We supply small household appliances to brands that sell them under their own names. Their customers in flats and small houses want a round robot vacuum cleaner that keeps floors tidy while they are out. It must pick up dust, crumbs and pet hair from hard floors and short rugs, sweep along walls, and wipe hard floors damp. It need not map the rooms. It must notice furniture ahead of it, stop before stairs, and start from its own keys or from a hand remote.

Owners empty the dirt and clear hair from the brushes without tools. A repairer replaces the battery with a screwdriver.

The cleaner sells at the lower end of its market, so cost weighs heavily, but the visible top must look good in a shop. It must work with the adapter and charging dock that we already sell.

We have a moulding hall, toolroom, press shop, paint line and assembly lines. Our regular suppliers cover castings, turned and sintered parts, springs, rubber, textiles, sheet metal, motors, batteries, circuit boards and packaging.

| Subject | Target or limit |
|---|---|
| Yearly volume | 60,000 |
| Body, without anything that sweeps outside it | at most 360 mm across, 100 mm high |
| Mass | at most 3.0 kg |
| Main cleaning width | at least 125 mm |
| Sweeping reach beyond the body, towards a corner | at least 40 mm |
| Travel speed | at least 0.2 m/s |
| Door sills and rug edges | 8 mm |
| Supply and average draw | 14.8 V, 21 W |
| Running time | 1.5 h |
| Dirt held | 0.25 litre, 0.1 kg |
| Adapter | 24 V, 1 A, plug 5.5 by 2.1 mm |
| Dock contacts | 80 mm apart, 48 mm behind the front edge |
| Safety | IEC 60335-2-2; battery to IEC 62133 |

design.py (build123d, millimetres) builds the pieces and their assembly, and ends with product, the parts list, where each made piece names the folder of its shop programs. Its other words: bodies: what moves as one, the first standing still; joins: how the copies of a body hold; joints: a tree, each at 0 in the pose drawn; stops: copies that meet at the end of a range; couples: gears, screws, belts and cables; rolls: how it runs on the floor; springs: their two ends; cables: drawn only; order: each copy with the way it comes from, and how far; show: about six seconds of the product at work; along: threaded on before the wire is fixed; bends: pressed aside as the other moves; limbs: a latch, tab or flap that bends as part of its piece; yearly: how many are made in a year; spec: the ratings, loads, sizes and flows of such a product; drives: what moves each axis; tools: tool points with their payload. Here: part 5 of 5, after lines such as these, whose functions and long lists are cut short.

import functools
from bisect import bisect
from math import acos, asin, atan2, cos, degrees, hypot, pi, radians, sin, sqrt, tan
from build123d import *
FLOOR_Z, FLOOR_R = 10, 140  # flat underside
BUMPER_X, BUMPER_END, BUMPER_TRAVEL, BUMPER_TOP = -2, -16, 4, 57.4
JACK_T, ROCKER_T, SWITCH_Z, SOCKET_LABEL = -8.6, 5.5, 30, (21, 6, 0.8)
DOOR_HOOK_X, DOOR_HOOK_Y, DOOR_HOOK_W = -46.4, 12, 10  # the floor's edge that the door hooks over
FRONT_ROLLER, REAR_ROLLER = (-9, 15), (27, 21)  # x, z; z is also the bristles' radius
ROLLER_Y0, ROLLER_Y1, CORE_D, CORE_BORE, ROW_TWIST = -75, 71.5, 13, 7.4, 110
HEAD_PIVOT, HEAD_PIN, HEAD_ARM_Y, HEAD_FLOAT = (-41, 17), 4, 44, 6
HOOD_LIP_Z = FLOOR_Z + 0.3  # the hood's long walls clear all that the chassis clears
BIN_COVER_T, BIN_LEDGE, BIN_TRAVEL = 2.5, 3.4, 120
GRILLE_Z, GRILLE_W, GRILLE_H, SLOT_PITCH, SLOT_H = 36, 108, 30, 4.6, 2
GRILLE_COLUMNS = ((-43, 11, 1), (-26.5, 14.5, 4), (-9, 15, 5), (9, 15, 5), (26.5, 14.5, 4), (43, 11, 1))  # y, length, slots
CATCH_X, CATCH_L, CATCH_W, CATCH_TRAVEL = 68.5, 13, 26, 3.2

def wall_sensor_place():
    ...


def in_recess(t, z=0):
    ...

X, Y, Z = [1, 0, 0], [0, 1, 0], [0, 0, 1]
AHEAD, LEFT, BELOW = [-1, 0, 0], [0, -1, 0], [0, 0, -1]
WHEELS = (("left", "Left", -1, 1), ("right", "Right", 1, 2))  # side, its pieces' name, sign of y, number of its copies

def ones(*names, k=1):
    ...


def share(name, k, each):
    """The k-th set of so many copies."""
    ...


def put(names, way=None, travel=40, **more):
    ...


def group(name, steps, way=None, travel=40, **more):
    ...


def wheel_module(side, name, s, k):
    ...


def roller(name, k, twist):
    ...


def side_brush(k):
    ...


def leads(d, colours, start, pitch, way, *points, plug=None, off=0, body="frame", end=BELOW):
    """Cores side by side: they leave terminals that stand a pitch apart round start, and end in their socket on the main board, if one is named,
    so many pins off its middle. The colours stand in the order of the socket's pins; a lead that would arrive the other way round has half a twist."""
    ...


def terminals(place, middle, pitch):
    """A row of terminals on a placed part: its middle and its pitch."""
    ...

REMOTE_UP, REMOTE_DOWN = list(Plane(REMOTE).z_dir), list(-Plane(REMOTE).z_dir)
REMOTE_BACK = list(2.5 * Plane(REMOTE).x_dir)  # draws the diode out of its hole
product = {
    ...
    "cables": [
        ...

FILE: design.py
        *leads(
            1.4, "yellow black", *terminals(in_recess(JACK_T), (0, 0, -13), (0, 3, 0)), -Plane(in_recess(0)).z_dir, (105, -84, 42), (88, -89, 60),
            (61, -85, 71.5), (28, -68, 74), (-30, -36, 74), (-44, -26, 72), plug="power", off=-1
        ),
    ],
    "order": [
        put("Chassis-1"), put(share("Charging pad", 1, 2), BELOW), put(share("Cliff sensor", 1, 5), Z, 60), put(share("Cliff screw", 1, 5), Z, 60),
        put("Charging jack-1", list(Plane(in_recess(0)).z_dir)), put("Jack nut-1", path=[list(-11.2 * Plane(in_recess(0)).z_dir), [0, 0, 50]]),
        put(ones("Rocker switch", "Socket label"), list(Plane(in_recess(0)).z_dir)),
        *group("caster", [put("Caster swivel-1"), *group("caster roller", [put("Caster roller-1"), put("Caster pin-1", Y)], BELOW)], BELOW),
        put("Caster washer-1", Z), put("Caster screw-1", Z),
        *(
            step
            for side, name, s, k in WHEELS for step in (
                put(ones("Bump switch", "Bump switch lever", k=k), Z, 60), put(f"Switch screw-{k}", Z, 60),
                put(ones("Side drive", "Side drive shaft", k=k), Z, 60), put(share("Side drive screw", k, 2), Z, 60)
            )
        ),
        *group(
            "bumper",
            [
                put("Bumper-1"), put("Bumper strip-1", AHEAD), put("Wall sensor-1", list(Plane(wall_sensor_place()).z_dir)),
                put(share("Bumper spring", 1, 2), X)
            ],
            path=[[0, 0, 3], [-170, 0, 0]]
        ),
        put(share("Guide washer", 1, 4), Z, 60), put(share("Guide screw", 1, 4), Z, 60),
        *group("head", [
            put("Roller hood-1"), put("Head seal-1", X), *roller("Front", 1, -ROW_TWIST), *roller("Rear", 2, ROW_TWIST), put("Roller guard-1", BELOW),
            *group("gear case", [
                put("Roller gear case-1"), put(share("Head gear pin", 1, 3), Y),
                *group("roller motor", [put(ones("Roller motor", "Roller motor rotor")), put("Motor pinion-3", Y)], LEFT),
                put(share("Roller motor screw", 1, 2), Y)], Y, 70),
            put(share("Gear case screw", 1, 2), Y), put("First gear-3", Y), put("Large idler-1", Y), put("Small idler-1", Y),
            put(share("Roller gear", 1, 2), Y),
            put("Roller gear cover-1", Y), put(share("Gear cover screw", 1, 5), Y)], Z, 70),
        *(step for side, name, s, k in WHEELS for step in (
            *group(f"{side} wheel module", wheel_module(side, name, s, k), Z, 70),
            *group(
                f"{side} housing",
                [put(f"{name} wheel housing-1"), put(ones("Drop switch", "Drop switch lever", k=k), Z), put(f"Switch screw-{k + 2}", Z)], Z, 60
            ),
            put(share("Housing screw", k, 2), Z, 60), put(f"Rim screw-{k}", BELOW), put(f"Wheel spring-{k}", Z))),
        *group("bin", [
            put("Bin-1"), put("Bin fascia-1", X), put("Fan pad-1", Z), put(ones("Fan", "Fan impeller"), Z), put(share("Fan screw", 1, 3), Z),
            put("Duct seal-1", Z), put("Catch spring-1", Z), put("Bin catch-1", Z),
            *group("bin cover", [put("Bin cover-1"), put(share("Bin contact", 1, 2), Z)], Z), put(share("Bin screw", 1, 5), Z),
            *group("filter", [put("Filter frame-1"), put("Filter-1", Z)], BELOW, 50)], X, BIN_TRAVEL),
        *group(
            "deck",
            [
                put("Deck-1"), put(ones("Bin switch", "Bin switch lever"), BELOW), put(share("Contact leaf", 1, 2), Z),
                put(share("Leaf screw", 1, 2), Z)
            ],
            Z, 60
        ),
        put(share("Deck screw", 1, 6), Z, 60),
        put("Battery socket-1", Z), put("Main board-1", Z), put(share("Board screw", 1, 4), Z), put("Front wall-1", Z),
        *group("top", [
            put("Top shell-1"), put(ones("Push latch", "Push latch plunger"), Z), put("Infrared receiver-1", Z), put("Receiver lens-1", Z),
            put("Receiver cap-1", Z),
            *group(
                "lid", [put("Lid-1"), put("Latch striker-1", BELOW), put(share("Lid hinge", 1, 2), BELOW), put(share("Hinge screw", 1, 4), BELOW)], Z
            ),
            *group("panel", [put("Display panel-1"), put("Display window-1", BELOW)], Z), put(share("Panel screw", 1, 4), BELOW),
            *group("display", [put("Display board-1"), put("LED display-1", Z), put(share("Touch spring", 1, 3), Z)], BELOW),
            put(share("Display screw", 1, 4), BELOW)], Z),
        put([*share("Nose screw", 1, 2), *share("Shell screw", 1, 4)], BELOW, 70),
        put("Battery pad-1", BELOW, 60), put("Battery plug-1", BELOW, 60), put("Battery-1", BELOW, 60),
        *group(
            "door", [put("Battery door-1"), put("Rating label-1", BELOW)], turn={"at": [DOOR_HOOK_X, 0, FLOOR_Z + 1], "axis": LEFT, "angle": 12},
            path=[[-2.2, 0, -0.4], [0, 0, -40]]
        ),
        put(share("Door screw", 1, 2), BELOW),
        *side_brush(1), *side_brush(2),
        *group("bin floor", [put("Bin floor-1"), put("Floor seal-1", Z), put("Scraper lip-1", BELOW)], path=[[-0.9, 0, 0], [0, 0, -40]]),
        put("Floor pin-1", LEFT, 60), put("Floor pin-2", Y, 60),
        *group("mop", [put("Mop plate-1"), put("Mop pad-1", BELOW)], BELOW),
        *group(
            "remote",
            [
                put("Remote base-1"),
                *group("remote board", [put("Remote board-1"), put("Infrared diode-1", REMOTE_DOWN)], path=[REMOTE_BACK, [30 * c for c in REMOTE_UP]]),
                *(put(name, REMOTE_UP) for name in ones("Remote keypad", "Remote face")), put(share("Remote screw", 1, 2), REMOTE_DOWN)
            ],
            REMOTE_UP
        ),
    ],
    "show": [
        {"move": {"remote": 60}, "seconds": 0.6},
        {"move": {"roll": 300, "left brush": 1080, "right brush": 1080, "rear roller": 2160, "fan": 3600}, "seconds": 2, "steady": True},
        {"move": {"bumper": BUMPER_TRAVEL}, "seconds": 0.2},
        {
            "move": {
                "roll": 150, "bumper": 0, "caster": 180, "head": HEAD_FLOAT, "left brush": 1620, "right brush": 1620, "rear roller": 3240, "fan": 5400
            },
            "seconds": 1, "steady": True
        },
        {"move": {"lid": 70, "head": 0, "caster": 360}, "seconds": 1},
        {"move": {"bin catch": CATCH_TRAVEL}, "seconds": 0.3},
        {"move": {"bin": BIN_TRAVEL}, "seconds": 1},
    ],
    "spec": {
        "grams": 2700, "volts": 14.8, "watts": 21, "run_hours": 1.5,
        # From the floor between the rollers through duct, bin, filter and fan to the grille
        "flows": [{
            "of": "air", "bar": 0.004, "in": [(FRONT_ROLLER[0] + REAR_ROLLER[0]) / 2, 0, HOOD_LIP_Z + 1],
            "out": [155.5, GRILLE_COLUMNS[1][0], GRILLE_Z + SLOT_PITCH / 2]
        }],
    },
}
